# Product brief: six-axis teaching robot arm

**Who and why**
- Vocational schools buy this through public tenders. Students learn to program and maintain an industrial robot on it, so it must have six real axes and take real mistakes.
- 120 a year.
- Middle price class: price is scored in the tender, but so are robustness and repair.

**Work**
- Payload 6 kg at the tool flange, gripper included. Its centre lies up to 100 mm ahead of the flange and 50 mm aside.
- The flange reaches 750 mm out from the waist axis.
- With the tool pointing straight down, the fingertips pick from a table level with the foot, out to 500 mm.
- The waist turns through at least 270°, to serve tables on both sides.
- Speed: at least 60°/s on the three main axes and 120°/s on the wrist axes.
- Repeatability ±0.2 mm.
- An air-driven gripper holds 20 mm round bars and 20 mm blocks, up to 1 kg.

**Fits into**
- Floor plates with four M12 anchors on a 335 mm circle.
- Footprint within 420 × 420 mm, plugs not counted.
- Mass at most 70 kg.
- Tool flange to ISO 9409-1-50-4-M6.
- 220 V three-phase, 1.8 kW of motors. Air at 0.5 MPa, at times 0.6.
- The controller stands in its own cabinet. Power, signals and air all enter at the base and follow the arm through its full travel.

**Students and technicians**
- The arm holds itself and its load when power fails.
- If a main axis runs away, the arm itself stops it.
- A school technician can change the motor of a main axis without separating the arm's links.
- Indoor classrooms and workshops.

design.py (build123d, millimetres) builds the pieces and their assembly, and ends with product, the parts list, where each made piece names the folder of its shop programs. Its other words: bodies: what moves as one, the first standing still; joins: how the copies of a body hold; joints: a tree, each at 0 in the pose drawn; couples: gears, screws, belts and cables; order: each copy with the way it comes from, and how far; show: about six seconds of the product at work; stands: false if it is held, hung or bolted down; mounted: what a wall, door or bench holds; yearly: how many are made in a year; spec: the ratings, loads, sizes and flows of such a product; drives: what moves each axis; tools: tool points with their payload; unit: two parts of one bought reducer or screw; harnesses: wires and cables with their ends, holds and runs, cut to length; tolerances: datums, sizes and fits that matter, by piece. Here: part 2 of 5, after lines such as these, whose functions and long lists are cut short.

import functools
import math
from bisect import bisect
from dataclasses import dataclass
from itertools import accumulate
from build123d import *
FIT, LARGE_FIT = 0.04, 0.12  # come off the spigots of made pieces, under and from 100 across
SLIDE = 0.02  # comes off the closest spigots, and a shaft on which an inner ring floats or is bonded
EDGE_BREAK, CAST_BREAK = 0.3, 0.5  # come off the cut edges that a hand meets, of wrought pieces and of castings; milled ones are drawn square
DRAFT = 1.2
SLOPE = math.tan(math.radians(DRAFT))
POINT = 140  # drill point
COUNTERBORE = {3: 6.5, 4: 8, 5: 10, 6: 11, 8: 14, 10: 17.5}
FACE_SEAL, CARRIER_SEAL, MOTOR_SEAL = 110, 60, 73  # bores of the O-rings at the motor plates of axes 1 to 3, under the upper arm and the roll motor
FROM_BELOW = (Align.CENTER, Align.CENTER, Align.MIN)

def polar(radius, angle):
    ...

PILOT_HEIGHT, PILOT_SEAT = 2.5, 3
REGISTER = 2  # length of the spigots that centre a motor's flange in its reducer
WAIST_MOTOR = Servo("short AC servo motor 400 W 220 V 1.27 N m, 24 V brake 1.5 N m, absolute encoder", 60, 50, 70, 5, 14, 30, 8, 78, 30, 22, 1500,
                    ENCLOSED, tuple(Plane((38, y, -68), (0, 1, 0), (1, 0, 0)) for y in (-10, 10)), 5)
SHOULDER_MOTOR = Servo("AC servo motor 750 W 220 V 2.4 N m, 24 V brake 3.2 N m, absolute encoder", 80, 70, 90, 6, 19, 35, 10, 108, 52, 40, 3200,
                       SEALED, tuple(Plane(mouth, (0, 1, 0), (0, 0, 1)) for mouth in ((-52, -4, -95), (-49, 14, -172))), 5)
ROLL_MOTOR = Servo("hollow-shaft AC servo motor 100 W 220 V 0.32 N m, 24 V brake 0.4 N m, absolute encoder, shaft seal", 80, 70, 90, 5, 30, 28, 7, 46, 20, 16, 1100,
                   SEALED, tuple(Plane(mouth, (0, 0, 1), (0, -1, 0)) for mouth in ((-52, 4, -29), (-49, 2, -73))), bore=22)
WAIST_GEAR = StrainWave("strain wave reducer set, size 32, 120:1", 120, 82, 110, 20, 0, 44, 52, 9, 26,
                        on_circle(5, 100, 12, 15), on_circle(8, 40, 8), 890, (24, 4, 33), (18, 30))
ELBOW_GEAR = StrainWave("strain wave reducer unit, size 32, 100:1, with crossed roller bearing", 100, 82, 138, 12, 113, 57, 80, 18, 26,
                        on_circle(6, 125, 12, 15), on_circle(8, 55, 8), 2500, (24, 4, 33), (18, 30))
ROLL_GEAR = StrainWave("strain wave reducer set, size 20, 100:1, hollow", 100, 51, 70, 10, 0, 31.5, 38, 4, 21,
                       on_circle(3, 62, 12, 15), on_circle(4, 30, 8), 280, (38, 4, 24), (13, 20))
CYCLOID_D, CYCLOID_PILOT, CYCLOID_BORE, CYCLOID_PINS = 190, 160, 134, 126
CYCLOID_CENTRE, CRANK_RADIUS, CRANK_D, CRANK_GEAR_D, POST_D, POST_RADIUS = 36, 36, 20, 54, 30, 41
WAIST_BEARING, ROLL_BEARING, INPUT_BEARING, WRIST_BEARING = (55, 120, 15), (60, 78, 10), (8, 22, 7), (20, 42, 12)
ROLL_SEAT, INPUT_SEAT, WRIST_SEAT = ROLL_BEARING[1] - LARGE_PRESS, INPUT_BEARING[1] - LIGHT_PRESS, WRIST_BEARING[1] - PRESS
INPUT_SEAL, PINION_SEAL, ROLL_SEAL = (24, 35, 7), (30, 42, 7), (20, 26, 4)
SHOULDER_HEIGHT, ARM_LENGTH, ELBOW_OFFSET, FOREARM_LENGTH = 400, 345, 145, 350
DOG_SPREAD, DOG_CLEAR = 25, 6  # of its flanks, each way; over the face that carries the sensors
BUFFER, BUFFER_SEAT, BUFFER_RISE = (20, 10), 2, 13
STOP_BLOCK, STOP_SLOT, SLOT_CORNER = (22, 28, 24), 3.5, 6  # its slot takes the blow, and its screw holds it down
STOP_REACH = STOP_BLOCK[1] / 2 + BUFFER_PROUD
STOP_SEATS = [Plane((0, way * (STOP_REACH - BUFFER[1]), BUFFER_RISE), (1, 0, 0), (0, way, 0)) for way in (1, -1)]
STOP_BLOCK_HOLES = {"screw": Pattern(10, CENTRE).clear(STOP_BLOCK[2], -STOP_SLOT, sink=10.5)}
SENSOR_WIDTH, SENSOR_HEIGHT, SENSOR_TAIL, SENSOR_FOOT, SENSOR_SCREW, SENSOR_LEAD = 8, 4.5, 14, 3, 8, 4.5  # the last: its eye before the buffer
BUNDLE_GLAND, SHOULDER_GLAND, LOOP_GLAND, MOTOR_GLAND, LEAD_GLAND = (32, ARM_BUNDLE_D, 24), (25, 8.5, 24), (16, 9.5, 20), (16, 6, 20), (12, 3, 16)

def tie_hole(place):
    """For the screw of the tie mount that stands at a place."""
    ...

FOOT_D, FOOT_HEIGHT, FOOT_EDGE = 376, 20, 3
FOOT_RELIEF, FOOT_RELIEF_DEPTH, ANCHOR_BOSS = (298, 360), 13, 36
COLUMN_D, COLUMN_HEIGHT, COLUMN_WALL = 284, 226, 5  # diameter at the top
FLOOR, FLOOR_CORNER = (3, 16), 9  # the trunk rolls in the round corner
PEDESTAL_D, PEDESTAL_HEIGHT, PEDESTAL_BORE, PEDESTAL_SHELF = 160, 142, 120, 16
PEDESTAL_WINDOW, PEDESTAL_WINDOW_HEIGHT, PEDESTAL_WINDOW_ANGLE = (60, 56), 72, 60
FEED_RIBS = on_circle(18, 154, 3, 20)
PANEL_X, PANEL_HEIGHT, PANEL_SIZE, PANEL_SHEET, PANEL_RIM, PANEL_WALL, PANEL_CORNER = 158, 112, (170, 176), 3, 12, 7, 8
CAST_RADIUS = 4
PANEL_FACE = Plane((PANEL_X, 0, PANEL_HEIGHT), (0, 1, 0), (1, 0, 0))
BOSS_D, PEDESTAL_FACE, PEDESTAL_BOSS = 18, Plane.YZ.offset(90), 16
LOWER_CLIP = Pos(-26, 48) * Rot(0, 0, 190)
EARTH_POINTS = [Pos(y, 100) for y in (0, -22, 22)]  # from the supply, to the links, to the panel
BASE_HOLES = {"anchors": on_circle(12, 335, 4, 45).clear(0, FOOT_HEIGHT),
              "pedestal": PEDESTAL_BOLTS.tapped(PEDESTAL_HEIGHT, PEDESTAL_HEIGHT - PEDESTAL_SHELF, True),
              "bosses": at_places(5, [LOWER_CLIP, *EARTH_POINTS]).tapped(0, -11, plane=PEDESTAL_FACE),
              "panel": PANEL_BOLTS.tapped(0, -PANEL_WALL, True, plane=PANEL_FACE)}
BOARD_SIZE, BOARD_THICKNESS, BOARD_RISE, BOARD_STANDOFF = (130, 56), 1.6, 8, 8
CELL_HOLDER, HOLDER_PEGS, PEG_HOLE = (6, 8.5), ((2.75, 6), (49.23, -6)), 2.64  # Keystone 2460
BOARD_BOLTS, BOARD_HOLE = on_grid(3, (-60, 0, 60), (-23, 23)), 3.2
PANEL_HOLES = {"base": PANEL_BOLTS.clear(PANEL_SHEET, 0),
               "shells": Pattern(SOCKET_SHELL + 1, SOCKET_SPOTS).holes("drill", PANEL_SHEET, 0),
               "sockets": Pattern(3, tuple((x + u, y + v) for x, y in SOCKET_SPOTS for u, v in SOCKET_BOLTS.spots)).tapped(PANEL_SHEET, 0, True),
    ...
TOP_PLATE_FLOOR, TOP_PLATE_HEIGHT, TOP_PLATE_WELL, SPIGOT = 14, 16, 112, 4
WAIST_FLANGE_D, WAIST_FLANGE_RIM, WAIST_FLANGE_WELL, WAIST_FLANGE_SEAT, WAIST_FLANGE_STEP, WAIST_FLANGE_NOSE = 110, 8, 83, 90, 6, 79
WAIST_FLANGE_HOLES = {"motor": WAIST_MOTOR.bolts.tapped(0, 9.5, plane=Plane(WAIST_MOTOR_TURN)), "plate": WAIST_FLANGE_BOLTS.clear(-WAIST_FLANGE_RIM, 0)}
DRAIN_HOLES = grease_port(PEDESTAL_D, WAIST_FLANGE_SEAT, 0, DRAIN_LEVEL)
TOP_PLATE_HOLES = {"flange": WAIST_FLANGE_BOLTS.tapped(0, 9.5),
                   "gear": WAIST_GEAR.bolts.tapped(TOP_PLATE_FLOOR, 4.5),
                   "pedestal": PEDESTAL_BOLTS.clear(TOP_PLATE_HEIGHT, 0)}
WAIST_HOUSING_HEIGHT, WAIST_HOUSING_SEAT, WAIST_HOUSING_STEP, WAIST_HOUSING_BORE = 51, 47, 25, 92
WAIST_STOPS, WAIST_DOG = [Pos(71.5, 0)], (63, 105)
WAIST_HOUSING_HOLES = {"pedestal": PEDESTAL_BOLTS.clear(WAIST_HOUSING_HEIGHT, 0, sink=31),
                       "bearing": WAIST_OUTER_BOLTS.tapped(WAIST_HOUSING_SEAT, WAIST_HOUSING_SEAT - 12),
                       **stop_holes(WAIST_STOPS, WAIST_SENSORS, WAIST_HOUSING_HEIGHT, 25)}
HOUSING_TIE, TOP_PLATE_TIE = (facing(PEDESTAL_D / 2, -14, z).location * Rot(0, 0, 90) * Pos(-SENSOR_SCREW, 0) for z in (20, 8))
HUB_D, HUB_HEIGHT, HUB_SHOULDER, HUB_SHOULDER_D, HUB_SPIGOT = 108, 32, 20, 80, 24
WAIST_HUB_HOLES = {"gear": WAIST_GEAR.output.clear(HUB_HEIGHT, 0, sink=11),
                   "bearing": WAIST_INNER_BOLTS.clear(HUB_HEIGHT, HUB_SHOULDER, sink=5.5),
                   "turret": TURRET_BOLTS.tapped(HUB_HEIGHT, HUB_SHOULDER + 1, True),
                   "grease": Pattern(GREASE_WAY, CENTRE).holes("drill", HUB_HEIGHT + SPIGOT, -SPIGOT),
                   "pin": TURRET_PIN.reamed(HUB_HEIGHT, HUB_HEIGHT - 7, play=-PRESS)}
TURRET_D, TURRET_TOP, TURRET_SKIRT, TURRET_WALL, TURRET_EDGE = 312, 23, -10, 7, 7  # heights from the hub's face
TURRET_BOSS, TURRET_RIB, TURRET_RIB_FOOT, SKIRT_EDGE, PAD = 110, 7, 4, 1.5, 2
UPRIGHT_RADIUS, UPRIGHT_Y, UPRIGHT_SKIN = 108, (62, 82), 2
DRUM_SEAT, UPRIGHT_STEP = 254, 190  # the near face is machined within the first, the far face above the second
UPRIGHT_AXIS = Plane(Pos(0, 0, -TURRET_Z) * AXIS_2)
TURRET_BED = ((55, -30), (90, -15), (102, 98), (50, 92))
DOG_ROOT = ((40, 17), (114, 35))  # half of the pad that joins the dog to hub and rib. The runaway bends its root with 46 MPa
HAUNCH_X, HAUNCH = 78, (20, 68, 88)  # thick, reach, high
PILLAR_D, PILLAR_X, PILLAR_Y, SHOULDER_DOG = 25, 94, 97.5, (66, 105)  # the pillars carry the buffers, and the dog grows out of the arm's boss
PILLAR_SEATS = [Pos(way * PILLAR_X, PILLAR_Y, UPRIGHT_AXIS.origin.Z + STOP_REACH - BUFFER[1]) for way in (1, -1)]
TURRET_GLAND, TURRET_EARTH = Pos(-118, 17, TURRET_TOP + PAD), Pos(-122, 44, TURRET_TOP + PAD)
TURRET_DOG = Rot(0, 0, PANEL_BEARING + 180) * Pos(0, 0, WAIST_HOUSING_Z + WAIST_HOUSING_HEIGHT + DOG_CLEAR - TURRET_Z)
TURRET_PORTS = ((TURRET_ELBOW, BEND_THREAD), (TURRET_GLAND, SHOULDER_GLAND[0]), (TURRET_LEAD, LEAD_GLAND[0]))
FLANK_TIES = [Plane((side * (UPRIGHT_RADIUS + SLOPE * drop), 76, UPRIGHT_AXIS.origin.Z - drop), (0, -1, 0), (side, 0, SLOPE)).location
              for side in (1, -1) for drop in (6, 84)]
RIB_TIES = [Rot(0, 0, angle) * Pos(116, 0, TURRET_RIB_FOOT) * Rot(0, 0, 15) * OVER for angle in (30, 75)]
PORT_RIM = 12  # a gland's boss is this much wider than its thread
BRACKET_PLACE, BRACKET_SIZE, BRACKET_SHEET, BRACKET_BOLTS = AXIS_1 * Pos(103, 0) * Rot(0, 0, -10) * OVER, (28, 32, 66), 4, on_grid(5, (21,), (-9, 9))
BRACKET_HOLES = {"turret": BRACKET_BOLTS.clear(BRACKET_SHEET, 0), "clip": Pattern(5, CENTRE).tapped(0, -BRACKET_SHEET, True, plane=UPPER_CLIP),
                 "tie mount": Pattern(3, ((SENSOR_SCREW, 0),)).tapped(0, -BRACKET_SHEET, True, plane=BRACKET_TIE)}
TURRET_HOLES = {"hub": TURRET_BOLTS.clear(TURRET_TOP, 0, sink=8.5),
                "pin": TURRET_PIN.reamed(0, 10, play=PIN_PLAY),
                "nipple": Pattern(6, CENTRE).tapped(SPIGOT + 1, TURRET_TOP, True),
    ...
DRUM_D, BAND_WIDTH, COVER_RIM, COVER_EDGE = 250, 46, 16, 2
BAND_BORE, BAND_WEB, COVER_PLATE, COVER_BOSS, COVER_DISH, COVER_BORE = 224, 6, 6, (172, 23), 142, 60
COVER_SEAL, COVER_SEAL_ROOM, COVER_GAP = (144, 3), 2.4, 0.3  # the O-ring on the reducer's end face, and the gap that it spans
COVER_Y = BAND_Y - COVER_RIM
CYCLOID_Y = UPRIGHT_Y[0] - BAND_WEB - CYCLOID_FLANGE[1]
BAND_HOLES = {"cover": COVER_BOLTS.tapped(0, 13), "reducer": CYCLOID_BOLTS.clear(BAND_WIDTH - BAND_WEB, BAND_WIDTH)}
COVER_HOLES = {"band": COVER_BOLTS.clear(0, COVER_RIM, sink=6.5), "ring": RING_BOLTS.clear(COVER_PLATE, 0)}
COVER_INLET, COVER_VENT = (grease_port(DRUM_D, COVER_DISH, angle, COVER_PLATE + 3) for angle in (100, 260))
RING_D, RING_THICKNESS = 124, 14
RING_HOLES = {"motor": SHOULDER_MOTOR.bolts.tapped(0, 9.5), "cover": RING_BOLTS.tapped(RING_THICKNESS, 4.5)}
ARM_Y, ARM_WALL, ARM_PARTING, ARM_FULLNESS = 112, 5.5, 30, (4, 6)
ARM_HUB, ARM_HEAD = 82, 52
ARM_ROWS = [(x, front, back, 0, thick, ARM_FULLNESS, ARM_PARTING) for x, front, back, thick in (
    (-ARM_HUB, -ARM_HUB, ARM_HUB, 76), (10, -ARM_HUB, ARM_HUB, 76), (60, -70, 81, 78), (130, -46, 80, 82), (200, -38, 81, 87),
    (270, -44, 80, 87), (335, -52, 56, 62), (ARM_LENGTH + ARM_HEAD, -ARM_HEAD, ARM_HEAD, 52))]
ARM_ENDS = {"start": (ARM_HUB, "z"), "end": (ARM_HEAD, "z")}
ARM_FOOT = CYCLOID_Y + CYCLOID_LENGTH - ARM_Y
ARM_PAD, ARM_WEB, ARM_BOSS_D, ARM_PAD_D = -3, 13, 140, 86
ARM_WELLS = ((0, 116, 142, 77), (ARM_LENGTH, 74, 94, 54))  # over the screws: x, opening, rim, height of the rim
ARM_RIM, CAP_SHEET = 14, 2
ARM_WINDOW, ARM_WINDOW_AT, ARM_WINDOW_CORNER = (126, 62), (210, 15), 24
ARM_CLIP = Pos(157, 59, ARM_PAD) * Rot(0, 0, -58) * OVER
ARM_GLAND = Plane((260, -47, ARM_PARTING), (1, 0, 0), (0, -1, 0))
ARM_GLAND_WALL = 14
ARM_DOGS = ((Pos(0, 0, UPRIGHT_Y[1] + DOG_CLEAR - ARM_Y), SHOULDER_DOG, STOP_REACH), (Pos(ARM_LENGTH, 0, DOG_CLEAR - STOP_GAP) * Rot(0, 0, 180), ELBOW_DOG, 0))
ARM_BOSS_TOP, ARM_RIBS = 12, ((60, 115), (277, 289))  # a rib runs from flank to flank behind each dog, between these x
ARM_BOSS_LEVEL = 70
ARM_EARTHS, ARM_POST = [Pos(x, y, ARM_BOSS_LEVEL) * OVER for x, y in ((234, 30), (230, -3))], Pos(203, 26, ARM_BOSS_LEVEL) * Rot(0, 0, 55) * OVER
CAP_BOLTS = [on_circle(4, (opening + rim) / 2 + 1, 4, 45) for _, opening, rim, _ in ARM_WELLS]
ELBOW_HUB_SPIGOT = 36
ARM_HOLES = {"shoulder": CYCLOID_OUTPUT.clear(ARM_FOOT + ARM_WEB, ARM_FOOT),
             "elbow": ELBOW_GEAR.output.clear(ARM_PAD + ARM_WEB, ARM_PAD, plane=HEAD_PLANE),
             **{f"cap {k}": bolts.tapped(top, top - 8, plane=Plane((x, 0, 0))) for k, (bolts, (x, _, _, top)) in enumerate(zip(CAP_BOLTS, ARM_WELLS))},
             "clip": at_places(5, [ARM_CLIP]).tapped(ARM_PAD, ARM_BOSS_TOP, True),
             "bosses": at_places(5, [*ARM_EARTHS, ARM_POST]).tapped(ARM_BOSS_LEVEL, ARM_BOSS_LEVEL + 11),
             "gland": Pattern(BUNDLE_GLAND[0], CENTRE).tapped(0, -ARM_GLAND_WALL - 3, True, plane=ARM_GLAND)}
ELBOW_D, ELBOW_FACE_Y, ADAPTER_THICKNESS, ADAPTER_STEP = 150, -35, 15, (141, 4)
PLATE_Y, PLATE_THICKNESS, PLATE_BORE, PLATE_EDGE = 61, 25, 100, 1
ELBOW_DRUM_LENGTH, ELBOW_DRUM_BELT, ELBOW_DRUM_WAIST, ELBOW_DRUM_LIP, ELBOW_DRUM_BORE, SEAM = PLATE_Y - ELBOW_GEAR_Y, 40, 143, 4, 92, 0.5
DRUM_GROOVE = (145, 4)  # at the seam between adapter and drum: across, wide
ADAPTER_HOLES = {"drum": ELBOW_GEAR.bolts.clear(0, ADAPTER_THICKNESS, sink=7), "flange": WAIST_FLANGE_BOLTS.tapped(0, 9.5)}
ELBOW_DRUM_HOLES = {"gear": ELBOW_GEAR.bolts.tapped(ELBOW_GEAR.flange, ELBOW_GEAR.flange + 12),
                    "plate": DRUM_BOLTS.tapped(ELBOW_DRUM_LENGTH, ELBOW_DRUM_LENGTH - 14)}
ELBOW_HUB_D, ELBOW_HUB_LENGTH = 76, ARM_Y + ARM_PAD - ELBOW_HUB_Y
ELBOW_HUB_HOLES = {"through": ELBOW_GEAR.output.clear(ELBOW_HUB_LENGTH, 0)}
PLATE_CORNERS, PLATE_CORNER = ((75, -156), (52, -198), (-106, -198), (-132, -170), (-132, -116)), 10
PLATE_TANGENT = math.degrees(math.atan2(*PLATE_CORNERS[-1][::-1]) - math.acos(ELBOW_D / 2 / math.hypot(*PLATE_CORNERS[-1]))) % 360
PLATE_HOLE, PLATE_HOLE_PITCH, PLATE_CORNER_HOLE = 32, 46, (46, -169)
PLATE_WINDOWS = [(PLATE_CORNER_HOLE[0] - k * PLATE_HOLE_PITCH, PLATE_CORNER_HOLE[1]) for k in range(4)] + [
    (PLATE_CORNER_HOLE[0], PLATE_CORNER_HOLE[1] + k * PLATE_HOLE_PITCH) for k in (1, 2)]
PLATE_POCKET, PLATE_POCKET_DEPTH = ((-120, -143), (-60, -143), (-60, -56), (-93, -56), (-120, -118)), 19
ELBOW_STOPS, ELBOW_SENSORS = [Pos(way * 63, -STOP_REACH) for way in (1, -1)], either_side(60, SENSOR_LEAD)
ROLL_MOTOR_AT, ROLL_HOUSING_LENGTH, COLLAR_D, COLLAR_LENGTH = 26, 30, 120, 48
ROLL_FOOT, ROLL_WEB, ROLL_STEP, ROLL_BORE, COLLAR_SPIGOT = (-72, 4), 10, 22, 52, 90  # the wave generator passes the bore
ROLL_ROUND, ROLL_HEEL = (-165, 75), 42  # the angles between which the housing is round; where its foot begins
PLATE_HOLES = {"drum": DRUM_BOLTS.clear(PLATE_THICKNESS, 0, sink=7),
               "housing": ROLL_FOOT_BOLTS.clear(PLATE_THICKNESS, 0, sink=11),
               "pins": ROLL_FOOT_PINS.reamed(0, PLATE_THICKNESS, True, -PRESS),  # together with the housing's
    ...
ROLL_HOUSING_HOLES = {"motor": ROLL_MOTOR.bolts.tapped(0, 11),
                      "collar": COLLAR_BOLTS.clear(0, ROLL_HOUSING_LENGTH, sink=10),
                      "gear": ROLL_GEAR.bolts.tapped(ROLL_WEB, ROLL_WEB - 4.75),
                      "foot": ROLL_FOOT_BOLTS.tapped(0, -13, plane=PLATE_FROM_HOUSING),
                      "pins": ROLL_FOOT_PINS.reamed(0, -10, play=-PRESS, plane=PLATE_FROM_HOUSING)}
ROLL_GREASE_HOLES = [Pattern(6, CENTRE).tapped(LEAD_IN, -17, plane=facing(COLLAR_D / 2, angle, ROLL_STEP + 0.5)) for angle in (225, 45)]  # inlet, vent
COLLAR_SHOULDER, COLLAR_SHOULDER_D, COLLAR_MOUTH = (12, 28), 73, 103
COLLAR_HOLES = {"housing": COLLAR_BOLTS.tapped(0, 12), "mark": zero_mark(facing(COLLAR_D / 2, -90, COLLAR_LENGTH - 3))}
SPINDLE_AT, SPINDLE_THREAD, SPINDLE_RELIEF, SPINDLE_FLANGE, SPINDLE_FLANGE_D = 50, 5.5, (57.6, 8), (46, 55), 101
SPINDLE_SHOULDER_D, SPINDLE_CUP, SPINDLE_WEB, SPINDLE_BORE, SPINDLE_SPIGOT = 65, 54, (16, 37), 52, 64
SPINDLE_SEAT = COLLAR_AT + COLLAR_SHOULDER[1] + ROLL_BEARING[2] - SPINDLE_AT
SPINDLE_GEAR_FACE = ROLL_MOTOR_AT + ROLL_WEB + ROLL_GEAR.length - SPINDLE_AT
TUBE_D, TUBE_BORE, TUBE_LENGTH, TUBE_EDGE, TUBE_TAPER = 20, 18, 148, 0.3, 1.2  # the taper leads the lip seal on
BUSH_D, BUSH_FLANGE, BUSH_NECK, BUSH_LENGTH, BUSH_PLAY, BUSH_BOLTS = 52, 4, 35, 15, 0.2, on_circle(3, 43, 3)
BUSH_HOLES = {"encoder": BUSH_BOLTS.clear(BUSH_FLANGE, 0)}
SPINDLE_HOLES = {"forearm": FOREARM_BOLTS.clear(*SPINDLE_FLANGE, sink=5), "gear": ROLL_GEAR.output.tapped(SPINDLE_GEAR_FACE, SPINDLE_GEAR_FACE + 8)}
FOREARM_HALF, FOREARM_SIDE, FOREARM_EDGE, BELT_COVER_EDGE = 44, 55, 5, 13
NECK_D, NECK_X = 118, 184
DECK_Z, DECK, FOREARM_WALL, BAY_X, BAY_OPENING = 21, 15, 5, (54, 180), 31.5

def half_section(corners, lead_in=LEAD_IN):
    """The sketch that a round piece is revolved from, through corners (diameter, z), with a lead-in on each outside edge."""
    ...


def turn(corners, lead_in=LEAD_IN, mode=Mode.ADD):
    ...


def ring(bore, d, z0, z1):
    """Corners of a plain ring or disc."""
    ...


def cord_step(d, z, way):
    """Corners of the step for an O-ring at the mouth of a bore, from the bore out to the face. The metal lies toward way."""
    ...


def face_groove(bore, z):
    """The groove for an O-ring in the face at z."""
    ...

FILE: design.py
def drill(*patterns):
    """Cuts holes with their counterbores; blind ones end in the drill's point."""
    for holes in patterns:
        corners = [(0, 0), (COUNTERBORE[holes.size], 0), (COUNTERBORE[holes.size], -holes.sink)] if holes.sink else [(0, 0)]
        corners += [(holes.d, -holes.sink), (holes.d, -holes.depth)]
        if holes.through:
            corners += [(0, -holes.depth)]
        else:
            tip = holes.drill_depth + holes.drill_d / 2 / math.tan(math.radians(POINT / 2))
            corners += [(holes.drill_d, -holes.depth), (holes.drill_d, -holes.drill_depth), (0, -tip)]
        hole = revolve(half_section(dict.fromkeys(corners), 0), Axis.Z, mode=Mode.PRIVATE)
        with Locations([Plane(mouth, z_dir=holes.out).location for mouth in holes.mouths]):
            add(hole, mode=Mode.SUBTRACT)


def boss(place, d, face, root, mode=Mode.ADD):
    """A cast boss along z at a place's x and y: d across at the height face, widening by the draft toward root."""
    radii = (d / 2, d / 2 + SLOPE * abs(face - root))
    with Locations((place.position.X, place.position.Y, min(face, root))):
        Cone(*(radii if face < root else radii[::-1]), abs(face - root), align=FROM_BELOW, mode=mode)


def block(x, y, z, mode=Mode.ADD):
    """A box between pairs of coordinates."""
    with Locations((min(x), min(y), min(z))):
        Box(*(abs(b - a) for a, b in (x, y, z)), align=Align.MIN, mode=mode)


def both(size):
    return -size / 2, size / 2


def dog_outline(place, span, offset):
    """The top of a dog, between two distances from its axis. Its flanks lie offset inside two radii, and so meet the buffers squarely."""
    spread = math.radians(DOG_SPREAD)
    inner, outer = ((x, x * math.tan(spread) - offset / math.cos(spread)) for x in span)
    with BuildSketch(Plane(place)) as outline:
        Polygon((inner[0], -inner[1]), (outer[0], -outer[1]), outer, inner, align=None)
        fillet(outline.vertices(), PAD)
    return outline.sketch


def stop_slots(blocks, face):
    with BuildSketch(Plane.XY.offset(face - STOP_SLOT)) as slots:
        with Locations(*blocks):
            RectangleRounded(STOP_BLOCK[0] + 2 * SLOT_CORNER, STOP_BLOCK[1] + LARGE_FIT, SLOT_CORNER)
    return slots.sketch


def hexagon(across, z):
    with BuildSketch(Plane.XY.offset(z)) as sketch:
        RegularPolygon(across / 2, 6, major_radius=False)
    return sketch.sketch


def section(x, y0, y1, z0, z1, n, mid, slope, side):
    """The outline across X at x: y0 to y1 wide at height mid, z0 to z1 high. n: 2 an ellipse, 3 full, 6 nearly square; (above, below) if they differ.
    Both halves lean in from mid by slope, the draft."""
    y, half, edges = (y0 + y1) / 2, (y1 - y0) / 2, []
    for high, power in zip((z1 - mid, z0 - mid), n if isinstance(n, tuple) else (n, n)):
        if abs(high) < 1e-6:
            edges.append(Edge.make_line((x, y1, mid), (x, y0, mid)))
            continue
        lean = min(slope * abs(high), 0.6 * half)
        turns = [k * math.pi / 400 for k in range(401)]
        rise = [abs(math.sin(t)) ** (2 / power) if 0 < k < 400 else 0 for k, t in enumerate(turns)]
        fine = [Vector(x, y + (half - lean * r) * math.copysign(abs(math.cos(t)) ** (2 / power), math.cos(t)), mid + high * r) for t, r in zip(turns, rise)]
        run = [0, *accumulate((b - a).length for a, b in zip(fine, fine[1:]))]
        spots = [(bisect(run, s := run[-1] * k / 12) - 1, s) for k in range(1, 12)]
        points = [fine[0], *(fine[i] + (fine[i + 1] - fine[i]) * ((s - run[i]) / (run[i + 1] - run[i])) for i, s in spots), fine[-1]]
        ways = [Vector(0, -lean, way * high).normalized() * (run[-1] / 12) for way in (1, -1)]
        edges.append(Edge.make_spline(points, ways, parameters=list(range(13)), scale=False))
    return Wire([edges[side < 0], Edge.make_line((x, y0, mid), (x, y1, mid))] if side else edges)


def rounded(s, depth, how):
    """Rows that close the end s over depth: a "dome", a barrel about "y" or "z" (which narrows at its tip, for draft), or "flat" with an edge of that radius."""
    x, y0, y1, z0, z1, n, mid = s
    y, out = (y0 + y1) / 2, []
    for f in (0.12, 0.2, 0.3, 0.4, 0.5, 0.6, 0.7, 0.8, 0.87, 0.93, 0.97, 0.99, 1):
        fy, fz = {"dome": (f, f), "y": (1, f), "z": (f, 1 - (1 - f) ** 4 * 1.3), "flat": (1, 1)}[how]
        edge = abs(depth) * (1 - f) * (how == "flat")
        out.append((x + depth * (1 - math.sqrt(1 - f * f)), y + (y0 - y) * fy + edge, y + (y1 - y) * fy - edge, mid + (z0 - mid) * fz + edge, mid + (z1 - mid) * fz - edge, n, mid))
    return out


def even(rows):
    """Rows at even steps, on curves that pass through the given ones and never overshoot them: a loft through uneven sections bulges."""
    flat = [(*r[:5], *(r[5] if isinstance(r[5], tuple) else (r[5], r[5])), r[6]) for r in rows]
    steps = [math.hypot(b[0] - a[0], max(abs(v - u) for u, v in zip(a[1:5], b[1:5]))) for a, b in zip(flat, flat[1:])]
    rates = [[(v - u) / h for u, v in zip(a, b)] for a, b, h in zip(flat, flat[1:], steps)]
    slopes = [rates[0], *([2 * p * q / (p + q) if p * q > 0 else 0 for p, q in zip(a, b)] for a, b in zip(rates, rates[1:])), rates[-1]]
    out, count = [], min(max(round(sum(steps) / 15), 20), 40)
    for i in range(count):
        s, k = i * sum(steps) / (count - 1), 0
        while k < len(steps) - 1 and s > steps[k]:
            s, k = s - steps[k], k + 1
        t, h = s / steps[k], steps[k]
        r = [(1 + 2 * t) * (1 - t) ** 2 * a + t * (1 - t) ** 2 * h * p + t * t * (3 - 2 * t) * b + t * t * (t - 1) * h * q for a, b, p, q in zip(flat[k], flat[k + 1], slopes[k], slopes[k + 1])]
        out.append((*r[:5], (r[5], r[6]), r[7]))
    return out


def laid(rows, wall, start, end, past):
    rows = [(*r[:5], r[5] if len(r) > 5 else 2.5, r[6] if len(r) > 6 else (r[3] + r[4]) / 2) for r in rows]
    if wall:
        slope = lambda k, i: (rows[min(k + 1, len(rows) - 1)][i] - rows[max(k - 1, 0)][i]) / (rows[min(k + 1, len(rows) - 1)][0] - rows[max(k - 1, 0)][0])
        rows = [(r[0], *(r[i] + wall * math.hypot(1, slope(k, i)) * (1 if i % 2 else -1) for i in range(1, 5)), *r[5:]) for k, r in enumerate(rows)]
    for way, how in ((1, start), (-1, end)):
        first, rest = (rows[0], rows[1:]) if way > 0 else (rows[-1], rows[-2::-1])
        first = (first[0] + way * (wall if how else -past * bool(wall)), *first[1:])
        rows = ((rounded(first, way * max(how[0] - wall, 1), how[1]) if how else [first]) + rest)[::way]
    return even(rows)


def body(rows, wall=0.0, start=None, end=None, side=0, past=1.0, draft=1.5, at=Plane.XY):
    """A smooth solid along X through rows (x, y0, y1, z0, z1, n, mid); n and mid may be left off;
    mid = z0 (a flat bottom) is for solid bodies with square or dome ends only.
    start, end: (depth, "dome", "y", "z" or "flat") closes that end inside the first or last x, round or with an edge radius,
    and the next row lies further in than depth; None cuts it square and leaves it open.
    With wall: the room inside, which runs past an open end. side: 1 or -1 gives only what lies above or below mid;
    a room then reaches 1 past it, so that a half shell is the one less the other. at: where X, Y and Z lie."""
    rows = [(*r[:6], r[6] - side * bool(wall)) for r in laid(rows, wall, start, end, past)]
    near = [(rows[max(k - 1, 0)], rows[min(k + 1, len(rows) - 1)]) for k in range(len(rows))]
    steep = [min(math.hypot(1, max(abs(b[1] - a[1]), abs(b[2] - a[2])) / (b[0] - a[0])), 4) for a, b in near]
    return Solid.make_loft([at * section(*r, math.tan(math.radians(draft)) * s, side) for r, s in zip(rows, steep)])


# ---------------------------------------------------------------- Base and waist


def column_d(z):
    return COLUMN_D + 2 * SLOPE * (COLUMN_HEIGHT - z)


def base_outside(stock=0):
    """Foot, column and connector pad as the sand gives them, with the pedestal's hollow and the reliefs underneath."""
    shelf = PEDESTAL_HEIGHT - PEDESTAL_SHELF
    hollow = PEDESTAL_D - 2 * COLUMN_WALL
    with BuildPart() as casting:
        with BuildSketch(Plane.XZ) as wall:
            Polygon([(d / 2, z) for d, z in (
                (0, shelf), (hollow, shelf), (hollow + 2 * SLOPE * shelf, FLOOR[0]), (COLUMN_D - 8, FLOOR[0]), (COLUMN_D - 5 + stock, -stock),
                (FOOT_RELIEF[0] - stock / 3, -stock), (FOOT_RELIEF[0] + 4, FOOT_RELIEF_DEPTH), (FOOT_RELIEF[1] - 4, FOOT_RELIEF_DEPTH),
                (FOOT_RELIEF[1] + stock / 3, -stock), (FOOT_D + 2 * SLOPE * stock, -stock), (FOOT_D - 2 * SLOPE * FOOT_HEIGHT, FOOT_HEIGHT),
                (column_d(FOOT_HEIGHT), FOOT_HEIGHT), (column_d(COLUMN_HEIGHT + stock), COLUMN_HEIGHT + stock), (0, COLUMN_HEIGHT + stock))], align=None)
            fillet([v for v in wall.vertices() if v.X > 0 and round(v.Y) in (FLOOR[0], FOOT_RELIEF_DEPTH, FOOT_HEIGHT, shelf)], FOOT_EDGE)
        revolve(axis=Axis.Z)
        for mouth in BASE_HOLES["anchors"].mouths:
            boss(Pos(mouth), ANCHOR_BOSS, -stock, FOOT_RELIEF_DEPTH + 1)
        for spot in FEED_RIBS.spots:
            boss(Pos(spot), FEED_RIBS.size, FLOOR[0], shelf + 1)
        pad_top = PANEL_HEIGHT + PANEL_SIZE[1] / 2
        with BuildSketch(Plane.XY.offset(pad_top)):
            with Locations((PANEL_X + stock, 0)):
                Rectangle(PANEL_X + stock - PEDESTAL_D / 2 - 20, PANEL_SIZE[0], align=(Align.MAX, Align.CENTER))
        with BuildSketch(Plane.XY.offset(FOOT_HEIGHT - 1)):
            spread = SLOPE * pad_top
            with Locations((PANEL_X + (stock and stock + spread), 0)):
                Rectangle(PANEL_X + stock - PEDESTAL_D / 2 - 20, PANEL_SIZE[0] + 2 * spread, align=(Align.MAX, Align.CENTER))
        loft()
    return casting.part


def base_room(stock=0, beyond=1):
    """The cored room round the pedestal, in which the harness rolls, with the windows to the panel and to the waist motor."""
    top, ledge = COLUMN_HEIGHT + beyond, PEDESTAL_HEIGHT + stock
    with BuildPart() as room:
        with BuildSketch(Plane.XZ) as half:
            Polygon([(d / 2, z) for d, z in (
                (0, PEDESTAL_HEIGHT - PEDESTAL_SHELF), (PEDESTAL_BORE - 2.5 * stock, PEDESTAL_HEIGHT - PEDESTAL_SHELF), (PEDESTAL_BORE - 2 * stock, ledge),
                (PEDESTAL_D, ledge), (PEDESTAL_D + 2 * SLOPE * PEDESTAL_HEIGHT, FLOOR[1]),
                (column_d(FLOOR[1]) - 2 * COLUMN_WALL, FLOOR[1]), (column_d(top) - 2 * COLUMN_WALL, top), (0, top))], align=None)
            for k, radius in ((0, CAST_RADIUS), (-1, FLOOR_CORNER)):
                fillet(half.vertices().group_by(Axis.Y)[0].sort_by(Axis.X)[k], radius)
        revolve(axis=Axis.Z)
        with BuildSketch(PANEL_FACE.offset(beyond)):
            RectangleRounded(PANEL_SIZE[0] - 2 * PANEL_RIM, PANEL_SIZE[1] - 2 * PANEL_RIM, CAST_RADIUS)
        extrude(amount=-PANEL_WALL - beyond)
        with BuildSketch(PANEL_FACE.offset(-PANEL_WALL)):
            RectangleRounded(PANEL_SIZE[0] - 2 * COLUMN_WALL, PANEL_SIZE[1] - 2 * COLUMN_WALL, CAST_RADIUS)
        extrude(amount=-4 * PANEL_RIM)
        with BuildSketch(Plane.YZ.rotated((0, 0, PEDESTAL_WINDOW_ANGLE)).offset(PEDESTAL_BORE / 2)):
            with Locations((0, PEDESTAL_WINDOW_HEIGHT)):
                RectangleRounded(*PEDESTAL_WINDOW, 3 * CAST_RADIUS)
        extrude(amount=PEDESTAL_D / 4)
        with BuildSketch(PEDESTAL_FACE.offset(stock)):
            with Locations(LOWER_CLIP, *EARTH_POINTS):
                Circle(BOSS_D / 2 - 2)
        extrude(amount=-PEDESTAL_BOSS - stock, mode=Mode.SUBTRACT)
    return room.part


def make_base():
    with BuildPart() as base:
        add(base_outside())
        add(base_room(), mode=Mode.SUBTRACT)
        drill(*BASE_HOLES.values())
    return base.part


def make_connector_panel():
    with BuildPart() as panel:
        with BuildSketch():
            RectangleRounded(*PANEL_SIZE, PANEL_CORNER)
        extrude(amount=PANEL_SHEET)
        drill(*PANEL_HOLES.values())
    return panel.part


def make_interface_board():
    with BuildPart() as board:
        with BuildSketch():
            Rectangle(*BOARD_SIZE)
            with Locations(*BOARD_BOLTS.spots):
                Circle(BOARD_HOLE / 2, mode=Mode.SUBTRACT)
            with Locations(CELL_HOLDER), Locations(*HOLDER_PEGS):
                Circle(PEG_HOLE / 2, mode=Mode.SUBTRACT)
        extrude(amount=BOARD_THICKNESS)
    return board.part


def motor_seat(motor, seal, top):
    """Corners of the bore through a motor's flange plate, from the lip seal's seat under the face at top down to the motor's pilot."""
    _, d, width = seal
    return [(d, top), (d, top - width), (d - 4, top - width), (d - 4, PILOT_SEAT), (motor.pilot, PILOT_SEAT), (motor.pilot, 0)]


TOP_PLATE_SECTION = [(TOP_PLATE_WELL, 0), (TOP_PLATE_WELL, -SPIGOT), (PEDESTAL_BORE - LARGE_FIT, -SPIGOT), (PEDESTAL_BORE - LARGE_FIT, 0),
                     (PEDESTAL_D, 0), (PEDESTAL_D, TOP_PLATE_HEIGHT), (WAIST_GEAR.flange_d, TOP_PLATE_HEIGHT), (WAIST_GEAR.flange_d, TOP_PLATE_FLOOR),
                     (WAIST_FLANGE_SEAT, TOP_PLATE_FLOOR), *cord_step(WAIST_FLANGE_SEAT, 0, 1)]


def make_top_plate():
    with BuildPart() as plate:
        turn(TOP_PLATE_SECTION)
        drill(*TOP_PLATE_HOLES.values(), *DRAIN_HOLES.values(), tie_hole(TOP_PLATE_TIE))
    return plate.part


WAIST_FLANGE_SECTION = [(WAIST_FLANGE_WELL, 0), (WAIST_FLANGE_WELL, -WAIST_FLANGE_RIM), (WAIST_FLANGE_D, -WAIST_FLANGE_RIM), (WAIST_FLANGE_D, 0),
                        (WAIST_FLANGE_SEAT - SLIDE, 0), (WAIST_FLANGE_SEAT - SLIDE, WAIST_FLANGE_STEP), (WAIST_FLANGE_NOSE, WAIST_FLANGE_STEP),
                        (WAIST_FLANGE_NOSE, TOP_PLATE_FLOOR), *motor_seat(WAIST_MOTOR, INPUT_SEAL, TOP_PLATE_FLOOR)]


def make_waist_flange():
    """Carries the motor of axis 1 or 3 and its lip seal; at the waist, the old grease runs round its nose to the drain."""
    with BuildPart() as flange:
        turn(WAIST_FLANGE_SECTION)
        drill(*WAIST_FLANGE_HOLES.values())
    return flange.part


WAIST_HOUSING_SECTION = [*cord_step(WAIST_GEAR.flange_d, 0, 1), (PEDESTAL_D, 0), (PEDESTAL_D, WAIST_HOUSING_HEIGHT),
                         (WAIST_BEARING[1], WAIST_HOUSING_HEIGHT), (WAIST_BEARING[1], WAIST_HOUSING_SEAT), (WAIST_HOUSING_BORE, WAIST_HOUSING_SEAT),
                         (WAIST_HOUSING_BORE, WAIST_HOUSING_STEP), (WAIST_GEAR.flange_d, WAIST_HOUSING_STEP)]


def make_waist_housing():
    with BuildPart() as housing:
        turn(WAIST_HOUSING_SECTION)
        extrude(stop_slots(WAIST_STOPS, WAIST_HOUSING_HEIGHT), STOP_SLOT, mode=Mode.SUBTRACT)
        drill(*WAIST_HOUSING_HOLES.values(), tie_hole(HOUSING_TIE))
    return housing.part


WAIST_HUB_SECTION = [(0, -SPIGOT), (WAIST_GEAR.bore - FIT, -SPIGOT), (WAIST_GEAR.bore - FIT, 0), (WAIST_BEARING[0], 0), (WAIST_BEARING[0], HUB_SHOULDER),
                     (HUB_SHOULDER_D, HUB_SHOULDER), (HUB_SHOULDER_D, HUB_SHOULDER + 1), (HUB_D, HUB_SHOULDER + 1), (HUB_D, HUB_HEIGHT),
                     (HUB_SPIGOT - FIT, HUB_HEIGHT), (HUB_SPIGOT - FIT, HUB_HEIGHT + SPIGOT), (0, HUB_HEIGHT + SPIGOT)]


def make_waist_hub():
    with BuildPart() as hub:
        turn(WAIST_HUB_SECTION)
        drill(*WAIST_HUB_HOLES.values())
    return hub.part


def make_stop_block():
    length, width, height = STOP_BLOCK
    with BuildPart() as stop:
        block(both(length), both(width), (-STOP_SLOT, height))
        with Locations(*STOP_SEATS):
            Cylinder(BUFFER[0] / 2, BUFFER_SEAT, align=FROM_BELOW, mode=Mode.SUBTRACT)
        drill(*STOP_BLOCK_HOLES.values())
    return stop.part


def make_trunk_bracket():
    foot, width, leg = BRACKET_SIZE
    with BuildPart() as bracket:
        with BuildSketch(Plane.XZ) as angle:
            Polygon((0, 0), (foot, 0), (foot, BRACKET_SHEET), (BRACKET_SHEET, BRACKET_SHEET), (BRACKET_SHEET, leg), (0, leg), align=None)
            for corner, radius in ((0, 2 * BRACKET_SHEET), (BRACKET_SHEET, BRACKET_SHEET)):
                fillet(angle.vertices().sort_by_distance((corner, corner, 0))[0], radius)
        extrude(amount=width / 2, both=True)
        drill(*BRACKET_HOLES.values())
    return bracket.part


# ---------------------------------------------------------------- Turret and shoulder


def upright():
    """The turret's round-headed wall as cast: drafted all round, and flowing into the disc."""
    axis, top, root = UPRIGHT_AXIS.origin.Z, UPRIGHT_AXIS.origin.Z + UPRIGHT_RADIUS, TURRET_TOP - 1
    near, far = UPRIGHT_Y[0] - UPRIGHT_SKIN, UPRIGHT_Y[1] + UPRIGHT_SKIN
    spread, flank, toe = SLOPE * (top - root), UPRIGHT_RADIUS + SLOPE * (axis - root), 2 * CAST_RADIUS
    with BuildPart() as wall:
        with BuildSketch(Plane.XZ) as outline:
            with BuildLine():
                Polyline((UPRIGHT_RADIUS, axis), (flank, root), (flank + toe, root), (flank + toe, root - 1),
                         (-flank - toe, root - 1), (-flank - toe, root), (-flank, root), (-UPRIGHT_RADIUS, axis))
                CenterArc((0, axis), UPRIGHT_RADIUS, 0, 180)
            make_face()
            fillet([v for v in outline.vertices() if abs(abs(v.X) - flank) < 0.01], toe - 1)
        extrude(amount=TURRET_D / 2, both=True)
        with BuildSketch(Plane.YZ) as edge_on:
            Polygon((near, top + 1), (near - spread, root), (near - spread - toe, root), (near - spread - toe, root - 1),
                    (far + spread + toe, root - 1), (far + spread + toe, root), (far + spread, root), (far, top + 1), align=None)
            fillet(edge_on.vertices().group_by(Axis.Y)[1].sort_by(Axis.X)[1:3], toe - 2)
        extrude(amount=TURRET_D / 2, both=True, mode=Mode.INTERSECT)
    return wall.part


def waist_dog():
    """The dog under the turret, blended into its pad."""
    foot = TURRET_DOG.position.Z
    with BuildPart() as dog:
        with BuildSketch(Plane(TURRET_DOG).offset(TURRET_RIB_FOOT - foot)) as pad:
            Polygon([*((x, -y) for x, y in DOG_ROOT), *DOG_ROOT[::-1]], align=None)
            fillet(pad.vertices(), CAST_RADIUS)
        extrude(amount=TURRET_TOP - TURRET_WALL + 1 - TURRET_RIB_FOOT, taper=-2 * DRAFT)
        extrude(dog_outline(TURRET_DOG, WAIST_DOG, STOP_REACH), TURRET_RIB_FOOT + 1 - foot, taper=-DRAFT)
        fillet(dog.faces().filter_by(Plane.XY).sort_by(Axis.Z)[1].inner_wires()[0].edges(), CAST_RADIUS)
    return dog.part


def turret_casting(stock=0):
    ceiling = TURRET_TOP - TURRET_WALL
    with BuildPart() as casting:
        with BuildSketch(Plane.XZ) as half:
            Polygon([(d / 2, z) for d, z in (
                (0, -stock), (TURRET_BOSS, -stock), (TURRET_BOSS + 1, ceiling), (TURRET_D - 2 * TURRET_WALL - 1.5, ceiling),
                (TURRET_D - 2 * TURRET_WALL, TURRET_SKIRT), (TURRET_D - 2 * SLOPE * (ceiling - TURRET_SKIRT), TURRET_SKIRT), (TURRET_D, ceiling),
                (TURRET_D - 1, TURRET_TOP), (0, TURRET_TOP))], align=None)
            fillet(half.vertices().group_by(Axis.Y)[-2].sort_by(Axis.X)[:-1], CAST_RADIUS)
            fillet(half.vertices().group_by(Axis.Y)[-1].sort_by(Axis.X)[-1], TURRET_EDGE)
            fillet(half.vertices().group_by(Axis.Y)[0], SKIRT_EDGE)
        revolve(axis=Axis.Z)
        with BuildSketch(Plane.XY.offset(ceiling + 1)):
            with PolarLocations((TURRET_D + TURRET_BOSS) / 4 - 4, 6, 30):
                Rectangle((TURRET_D - TURRET_BOSS) / 2, TURRET_RIB)
        extrude(amount=TURRET_RIB_FOOT - ceiling - 1, taper=2 * DRAFT)
        add(upright())
        with BuildSketch(Plane.XY.offset(TURRET_RIB_FOOT)) as bed:
            Polygon([*TURRET_BED, *((-x, y) for x, y in TURRET_BED[::-1])], align=None)
            fillet(bed.vertices(), 3 * CAST_RADIUS)
        extrude(amount=ceiling + 1 - TURRET_RIB_FOOT, taper=-2 * DRAFT)
        add(waist_dog())
        for place in RIB_TIES:
            boss(place * Pos(SENSOR_SCREW, 0), BOSS_D - 6, TURRET_RIB_FOOT, ceiling + 1)
        thick, reach, high = HAUNCH
        for x in both(2 * HAUNCH_X):
            with BuildSketch(Plane((x, UPRIGHT_Y[0], TURRET_TOP - 1))):
                Rectangle(thick, reach, align=(Align.CENTER, Align.MAX))
            with BuildSketch(Plane((x, UPRIGHT_Y[0], TURRET_TOP + high))):
                Rectangle(thick - 2 * SLOPE * high, CAST_RADIUS, align=(Align.CENTER, Align.MAX))
            loft()
        for seat in PILLAR_SEATS:
            with BuildSketch(Plane(seat * Pos(0, PILLAR_D / 2, BUFFER_SEAT))):
                RectangleRounded(PILLAR_D, PILLAR_Y - UPRIGHT_Y[0], 2 * CAST_RADIUS, align=(Align.CENTER, Align.MAX))
            extrude(amount=ceiling - seat.position.Z, taper=-DRAFT)
        for mouth in TURRET_HOLES["bracket"].mouths:
            boss(Pos(mouth), BOSS_D + 1, -stock, ceiling + 1)
        for face in (TURRET_TOP + PAD + stock, ceiling - TURRET_WALL):
            boss(TURRET_EARTH, BOSS_D - 4, face, ceiling + 1)
        for place, size in TURRET_PORTS:
            boss(place, size + PORT_RIM, TURRET_TOP + PAD, ceiling + 1)
            chamfer(casting.edges(Select.LAST).group_by(Axis.Z)[-1], CAST_BREAK)
    return casting.part


def make_turret():
    top = UPRIGHT_AXIS.origin.Z + UPRIGHT_RADIUS + 1
    with BuildPart() as turret:
        add(turret_casting())
        with BuildSketch(UPRIGHT_AXIS.offset(UPRIGHT_Y[0])):
            Circle(DRUM_SEAT / 2)
        extrude(amount=-UPRIGHT_Y[0], mode=Mode.SUBTRACT)
        block(both(TURRET_D), (UPRIGHT_Y[1], UPRIGHT_Y[1] + 10), (UPRIGHT_STEP, top), Mode.SUBTRACT)
        with BuildSketch(UPRIGHT_AXIS):
            Circle(CYCLOID_PILOT / 2)
        extrude(amount=TURRET_D / 2, mode=Mode.SUBTRACT)
        Cylinder(HUB_SPIGOT / 2, SPIGOT + 1, align=FROM_BELOW, mode=Mode.SUBTRACT)
        with Locations(*PILLAR_SEATS):
            Cylinder(BUFFER[0] / 2, BUFFER[1], align=FROM_BELOW, mode=Mode.SUBTRACT)
        drill(*TURRET_HOLES.values(), *map(tie_hole, FLANK_TIES + RIB_TIES))
    return turret.part


BAND_SECTION = [(BAND_BORE, 0), (DRUM_D, 0), (DRUM_D, BAND_WIDTH), (CYCLOID_PILOT, BAND_WIDTH),
                (CYCLOID_PILOT, BAND_WIDTH - BAND_WEB), (BAND_BORE, BAND_WIDTH - BAND_WEB)]


def make_shoulder_band():
    with BuildPart() as band:
        turn(BAND_SECTION)
        drill(*BAND_HOLES.values())
    return band.part


COVER_FACE, COVER_STEP = (CYCLOID_Y - COVER_Y - room for room in (COVER_GAP, COVER_SEAL_ROOM))
COVER_STEP_D = COVER_SEAL[0] + 2 * COVER_SEAL[1]
COVER_SECTION = [(COVER_BORE, 0), (DRUM_D - 2 * COVER_EDGE, 0), (DRUM_D, COVER_EDGE), (DRUM_D, COVER_RIM), (COVER_BOSS[0], COVER_RIM), COVER_BOSS,
                 (CYCLOID_PILOT, COVER_BOSS[1]), (CYCLOID_PILOT, COVER_FACE), (COVER_STEP_D, COVER_FACE), (COVER_STEP_D, COVER_STEP), (COVER_DISH, COVER_STEP),
                 (COVER_DISH, COVER_PLATE), (COVER_BORE, COVER_PLATE)]

def make_shoulder_cover():
    """Centres the motor on the reducer's own pilot, and closes its grease space inside the circle of its screws."""
    with BuildPart() as cover:
        turn(COVER_SECTION)
        drill(*COVER_HOLES.values(), *COVER_INLET.values(), *COVER_VENT.values())
    return cover.part


RING_SECTION = [(RING_D, 0), (RING_D, RING_THICKNESS), (COVER_BORE - FIT, RING_THICKNESS), (COVER_BORE - FIT, RING_THICKNESS + SPIGOT),
                *motor_seat(SHOULDER_MOTOR, PINION_SEAL, RING_THICKNESS + SPIGOT)]


def make_motor_ring():
    with BuildPart() as motor_ring:
        turn(RING_SECTION)
        face_groove(FACE_SEAL, RING_THICKNESS)
        drill(*RING_HOLES.values())
    return motor_ring.part


# ---------------------------------------------------------------- Upper arm


def arm_outside(stock=0):
    with BuildPart() as casting:
        add(body(ARM_ROWS, **ARM_ENDS))
        for x, _, rim, top in ARM_WELLS:
            boss(Pos(x, 0), rim + 3, top + stock, top + ARM_PARTING, Mode.SUBTRACT)
        boss(Pos(), ARM_BOSS_D, ARM_FOOT - (stock and SPIGOT), ARM_PARTING - 5)
        boss(Pos(ARM_LENGTH, 0), ARM_PAD_D, ARM_PAD - stock, ARM_PARTING - 5)
        for x, _, rim, top in ARM_WELLS:
            boss(Pos(x, 0), rim, top + stock, ARM_PARTING + 5)
        boss(ARM_CLIP, BOSS_D, ARM_PAD - stock, ARM_BOSS_TOP)
        for place, span, offset in ARM_DOGS:
            extrude(dog_outline(place * Pos(0, 0, -stock), span, offset + SLOPE * stock), ARM_BOSS_TOP + stock - place.position.Z, taper=-DRAFT)
        with BuildSketch(ARM_GLAND.offset(stock)):
            Circle((BUNDLE_GLAND[0] + PORT_RIM) / 2)
        extrude(amount=-ARM_GLAND_WALL - stock - ARM_WALL)
    return casting.part


def arm_room(stock=0, beyond=1):
    """The cored hollow of the arm, with its window and the wells over the screws."""
    with BuildPart() as room:
        add(body(ARM_ROWS, ARM_WALL, **ARM_ENDS))
        boss(Pos(ARM_LENGTH, 0), ARM_PAD_D - 2, ARM_PAD + ARM_WEB + PAD, ARM_PAD, Mode.SUBTRACT)
        for (x, opening, rim, top), floor in zip(ARM_WELLS, (ARM_FOOT, ARM_PAD)):
            boss(Pos(x, 0), rim + (ARM_RIM if x else -3), top - ARM_RIM, top + ARM_PARTING, Mode.SUBTRACT)
            with Locations((x, 0, floor + ARM_WEB + stock)):
                Cylinder(opening / 2, top + beyond - floor - ARM_WEB - stock, align=FROM_BELOW)
        boss(ARM_CLIP, BOSS_D - 2, ARM_BOSS_TOP, 0, Mode.SUBTRACT)
        for span in ARM_RIBS:
            block(span, both(3 * ARM_HUB), (0, ARM_BOSS_TOP), Mode.SUBTRACT)
        for place in (*ARM_EARTHS, ARM_POST):
            boss(place, BOSS_D - 4, ARM_BOSS_LEVEL - stock, ARM_BOSS_LEVEL + ARM_RIM, Mode.SUBTRACT)
        with BuildSketch(ARM_GLAND):
            Circle((BUNDLE_GLAND[0] + PORT_RIM) / 2 - 1)
        extrude(amount=-ARM_GLAND_WALL, mode=Mode.SUBTRACT)
        with BuildSketch(Plane((*ARM_WINDOW_AT, ARM_BOSS_TOP + 1))):
            RectangleRounded(*ARM_WINDOW, ARM_WINDOW_CORNER)
        extrude(amount=-ARM_BOSS_TOP - 1 - beyond)
    return room.part


def make_upper_arm():
    with BuildPart() as arm:
        add(arm_outside())
        add(arm_room(), mode=Mode.SUBTRACT)
        turn(ring(0, CYCLOID_CENTRE - FIT, ARM_FOOT - SPIGOT, ARM_FOOT + 1))
        face_groove(CARRIER_SEAL, ARM_FOOT)
        with Locations((ARM_LENGTH, 0, ARM_PAD)):
            Cylinder(ELBOW_HUB_SPIGOT / 2, ARM_WEB, align=FROM_BELOW, mode=Mode.SUBTRACT)
        drill(*ARM_HOLES.values())
    return arm.part


def arm_cap(which):
    with BuildPart() as cap:
        Cylinder(ARM_WELLS[which][2] / 2, CAP_SHEET, align=FROM_BELOW)
        drill(CAP_BOLTS[which].clear(CAP_SHEET, 0))
    return cap.part


def make_shoulder_cap():
    return arm_cap(0)


def make_elbow_cap():
    return arm_cap(1)


# ---------------------------------------------------------------- Elbow

ELBOW_HUB_SECTION = [(0, -SPIGOT), (ELBOW_GEAR.bore - FIT, -SPIGOT), (ELBOW_GEAR.bore - FIT, 0), (ELBOW_HUB_D, 0),
                     (ELBOW_HUB_D, ELBOW_HUB_LENGTH), (ELBOW_HUB_SPIGOT - FIT, ELBOW_HUB_LENGTH),
                     (ELBOW_HUB_SPIGOT - FIT, ELBOW_HUB_LENGTH + SPIGOT), (0, ELBOW_HUB_LENGTH + SPIGOT)]


def make_elbow_hub():
    with BuildPart() as hub:
        turn(ELBOW_HUB_SECTION)
        drill(*ELBOW_HUB_HOLES.values())
    return hub.part


ADAPTER_SECTION = [(ADAPTER_STEP[0], 0), ADAPTER_STEP, (ELBOW_D, ADAPTER_STEP[1]), (ELBOW_D, ADAPTER_THICKNESS),
                   (ELBOW_GEAR.register - FIT, ADAPTER_THICKNESS), (ELBOW_GEAR.register - FIT, ADAPTER_THICKNESS + REGISTER),
                   (WAIST_FLANGE_SEAT, ADAPTER_THICKNESS + REGISTER), *cord_step(WAIST_FLANGE_SEAT, 0, 1)]


def make_elbow_adapter():
    with BuildPart() as adapter:
        turn(ADAPTER_SECTION)
        face_groove(FACE_SEAL, ADAPTER_THICKNESS)
        drill(*ADAPTER_HOLES.values())
    return adapter.part


ELBOW_DRUM_SECTION = [(ELBOW_GEAR.body_d, ELBOW_GEAR.flange), (ELBOW_GEAR.flange_d + 1, ELBOW_GEAR.flange), (ELBOW_GEAR.flange_d + 1, SEAM),
                      (DRUM_GROOVE[0], SEAM), DRUM_GROOVE, (ELBOW_D, DRUM_GROOVE[1]),
                      (ELBOW_D, ELBOW_DRUM_BELT), (ELBOW_DRUM_WAIST, ELBOW_DRUM_BELT), (ELBOW_DRUM_WAIST, ELBOW_DRUM_LENGTH),
                      (PLATE_BORE - LARGE_FIT, ELBOW_DRUM_LENGTH), (PLATE_BORE - LARGE_FIT, ELBOW_DRUM_LENGTH + SPIGOT), (ELBOW_DRUM_BORE, ELBOW_DRUM_LENGTH + SPIGOT),
                      (ELBOW_DRUM_BORE, ELBOW_DRUM_LENGTH - ELBOW_DRUM_LIP), (ELBOW_GEAR.body_d, ELBOW_DRUM_LENGTH - ELBOW_DRUM_LIP)]


def make_elbow_drum():
    with BuildPart() as drum:
        turn(ELBOW_DRUM_SECTION)
        drill(*ELBOW_DRUM_HOLES.values())
    return drum.part


def plate_outline():
    with BuildSketch() as outline:
        with BuildLine():
            Polyline((ELBOW_D / 2, 0), *PLATE_CORNERS, polar(ELBOW_D / 2, PLATE_TANGENT))
            CenterArc((0, 0), ELBOW_D / 2, 0, PLATE_TANGENT)
        make_face()
        fillet([v for v in outline.vertices() if v.Y < -ELBOW_D / 2], PLATE_CORNER)
    return outline.sketch


def plate_pocket():
    with BuildSketch(Plane.XY.offset(PLATE_THICKNESS)) as pocket:
        Polygon(*PLATE_POCKET, align=None)
        fillet(pocket.vertices(), PLATE_CORNER)
    return pocket.sketch


def make_elbow_plate():
    with BuildPart() as plate:
        extrude(plate_outline(), PLATE_THICKNESS, dir=(0, 0, 1))
        with BuildSketch():
            Circle(PLATE_BORE / 2)
            with Locations(*PLATE_WINDOWS):
                Circle(PLATE_HOLE / 2)
        extrude(amount=PLATE_THICKNESS, mode=Mode.SUBTRACT)
        chamfer(plate.edges().filter_by(Plane.XY), PLATE_EDGE)
        extrude(plate_pocket(), PLATE_POCKET_DEPTH, dir=(0, 0, -1), mode=Mode.SUBTRACT)
        extrude(stop_slots(ELBOW_STOPS, PLATE_THICKNESS), STOP_SLOT, mode=Mode.SUBTRACT)
        drill(*PLATE_HOLES.values())
    return plate.part


def roll_housing_outline():
    """Round about axis 4, with a foot that stands on the elbow plate."""
    with BuildSketch() as outline:
        with BuildLine():
            Polyline(polar(COLLAR_D / 2, ROLL_ROUND[1]), (ROLL_FOOT[1], PLATE_Y), (ROLL_FOOT[0], PLATE_Y), (ROLL_FOOT[0], ROLL_HEEL), polar(COLLAR_D / 2, ROLL_ROUND[0]))
            CenterArc((0, 0), COLLAR_D / 2, ROLL_ROUND[0], ROLL_ROUND[1] - ROLL_ROUND[0])
        make_face()
    return outline.sketch


def make_roll_housing():
    with BuildPart() as housing:
        extrude(roll_housing_outline(), ROLL_HOUSING_LENGTH, dir=(0, 0, 1))
        turn([(0, 0), (0, ROLL_HOUSING_LENGTH), *cord_step(COLLAR_SPIGOT, ROLL_HOUSING_LENGTH, -1)[::-1], (COLLAR_SPIGOT, ROLL_STEP),
              (ROLL_GEAR.flange_d, ROLL_STEP), *ring(ROLL_GEAR.flange_d, ROLL_BORE, ROLL_WEB, PILOT_SEAT), (ROLL_MOTOR.pilot, 0)], 0, Mode.SUBTRACT)
        face_groove(MOTOR_SEAL, 0)
        drill(*ROLL_HOUSING_HOLES.values(), *ROLL_GREASE_HOLES)
    return housing.part


COLLAR_SECTION = [(ROLL_SEAT, -SPIGOT), (COLLAR_SPIGOT - FIT, -SPIGOT), (COLLAR_SPIGOT - FIT, 0), (COLLAR_D, 0), (COLLAR_D, COLLAR_LENGTH),
                  (COLLAR_MOUTH, COLLAR_LENGTH), (COLLAR_MOUTH, COLLAR_SHOULDER[1] + ROLL_BEARING[2]), (ROLL_SEAT, COLLAR_SHOULDER[1] + ROLL_BEARING[2]),
                  *ring(ROLL_SEAT, COLLAR_SHOULDER_D, COLLAR_SHOULDER[1], COLLAR_SHOULDER[0])]


def make_collar():
    with BuildPart() as collar:
        turn(COLLAR_SECTION)
        drill(*COLLAR_HOLES.values())
    return collar.part


SPINDLE_GROOVE = (SPINDLE_RELIEF[0], SPINDLE_THREAD, SPINDLE_RELIEF[1])
SPINDLE_SECTION = [(SPINDLE_CUP, 0), (ROLL_BEARING[0], 0), *ring(ROLL_BEARING[0], *SPINDLE_GROOVE), (ROLL_BEARING[0], SPINDLE_SEAT),
                   (SPINDLE_SHOULDER_D, SPINDLE_SEAT), (SPINDLE_SHOULDER_D, SPINDLE_FLANGE[0]), (SPINDLE_FLANGE_D, SPINDLE_FLANGE[0]),
                   (SPINDLE_FLANGE_D, SPINDLE_FLANGE[1]), (SPINDLE_SPIGOT - FIT, SPINDLE_FLANGE[1]), (SPINDLE_SPIGOT - FIT, SPINDLE_FLANGE[1] + SPIGOT),
                   (SPINDLE_BORE, SPINDLE_FLANGE[1] + SPIGOT), (SPINDLE_BORE, SPINDLE_WEB[1]), (TUBE_D + FIT, SPINDLE_WEB[1]), (TUBE_D + FIT, SPINDLE_GEAR_FACE),
                   (ROLL_GEAR.boss_d, SPINDLE_GEAR_FACE), (ROLL_GEAR.boss_d, SPINDLE_WEB[0]), (SPINDLE_CUP, SPINDLE_WEB[0])]


def make_spindle():
    with BuildPart() as spindle:
        turn(SPINDLE_SECTION)
        drill(*SPINDLE_HOLES.values())
    return spindle.part


def tube_section(stock=0):
    """Corners of the cable tube, with stock a side for grinding."""
    mouth = [(TUBE_BORE, -TUBE_EDGE), (TUBE_BORE + 2 * TUBE_EDGE, 0), (TUBE_D - 2 * TUBE_EDGE, 0), (TUBE_D + 2 * stock, -TUBE_TAPER * (1 + stock / TUBE_EDGE))]
    return [*mouth, *((d, -TUBE_LENGTH - z) for d, z in mouth[::-1])]


def make_cable_tube():
    """Bonded into the spindle, it keeps the wrist's wires off the fast hollow shaft of the roll motor. It is hard and ground, for that shaft's lip seal."""
    with BuildPart() as tube:
        turn(tube_section(), 0)
    return tube.part


BUSH_DEPTH = TUBE_LENGTH - SPINDLE_AT - SPINDLE_WEB[1] + ROLL_MOTOR_AT - ROLL_MOTOR.length + 1
BUSH_SECTION = [(ROLL_MOTOR.shaft + 2, 0), (BUSH_D, 0), (BUSH_D, BUSH_FLANGE), (BUSH_NECK, BUSH_FLANGE), (BUSH_NECK, BUSH_LENGTH),
                (TUBE_BORE + 10, BUSH_LENGTH), (TUBE_BORE + 5, BUSH_LENGTH - 1.5), (TUBE_BORE + 1.5, BUSH_LENGTH - 3.5), (TUBE_BORE, BUSH_LENGTH - 6),
                (TUBE_BORE, BUSH_DEPTH), (TUBE_D + BUSH_PLAY, BUSH_DEPTH), (TUBE_D + BUSH_PLAY, 1), (ROLL_MOTOR.shaft + 2, 1)]


def make_tube_bush():
    """The rear bearing of the cable tube; its flared mouth keeps the cables off the tube's end."""
    with BuildPart() as bush:
        turn(BUSH_SECTION)
        drill(*BUSH_HOLES.values())
    return bush.part


# ---------------------------------------------------------------- Forearm


def belt_cover_outline(inset=0):
    with BuildSketch(Plane.XY.offset(DECK_Z)) as outline:
        Circle(FOREARM_HALF - inset)
        Rectangle(NECK_X - SEAM - inset, 2 * (FOREARM_HALF - inset), align=(Align.MIN, Align.CENTER))
    return outline.sketch


def forearm_section(x, height, width, corners):
    """Across the forearm; its flanks lean in from the parting by the draft."""
    ridge = height / 2 + SLOPE * DECK_Z
    edge = ridge - SLOPE * width / 2
    with BuildSketch(Plane.YZ.offset(x)) as outline:
        Polygon((ridge, 0), (edge, width / 2), (-edge, width / 2), (-ridge, 0), (-edge, -width / 2), (edge, -width / 2), align=None)
        fillet(outline.vertices().group_by(Axis.Y)[0], corners[0])
        fillet(outline.vertices().group_by(Axis.Y)[-1], corners[1])
    return outline.sketch
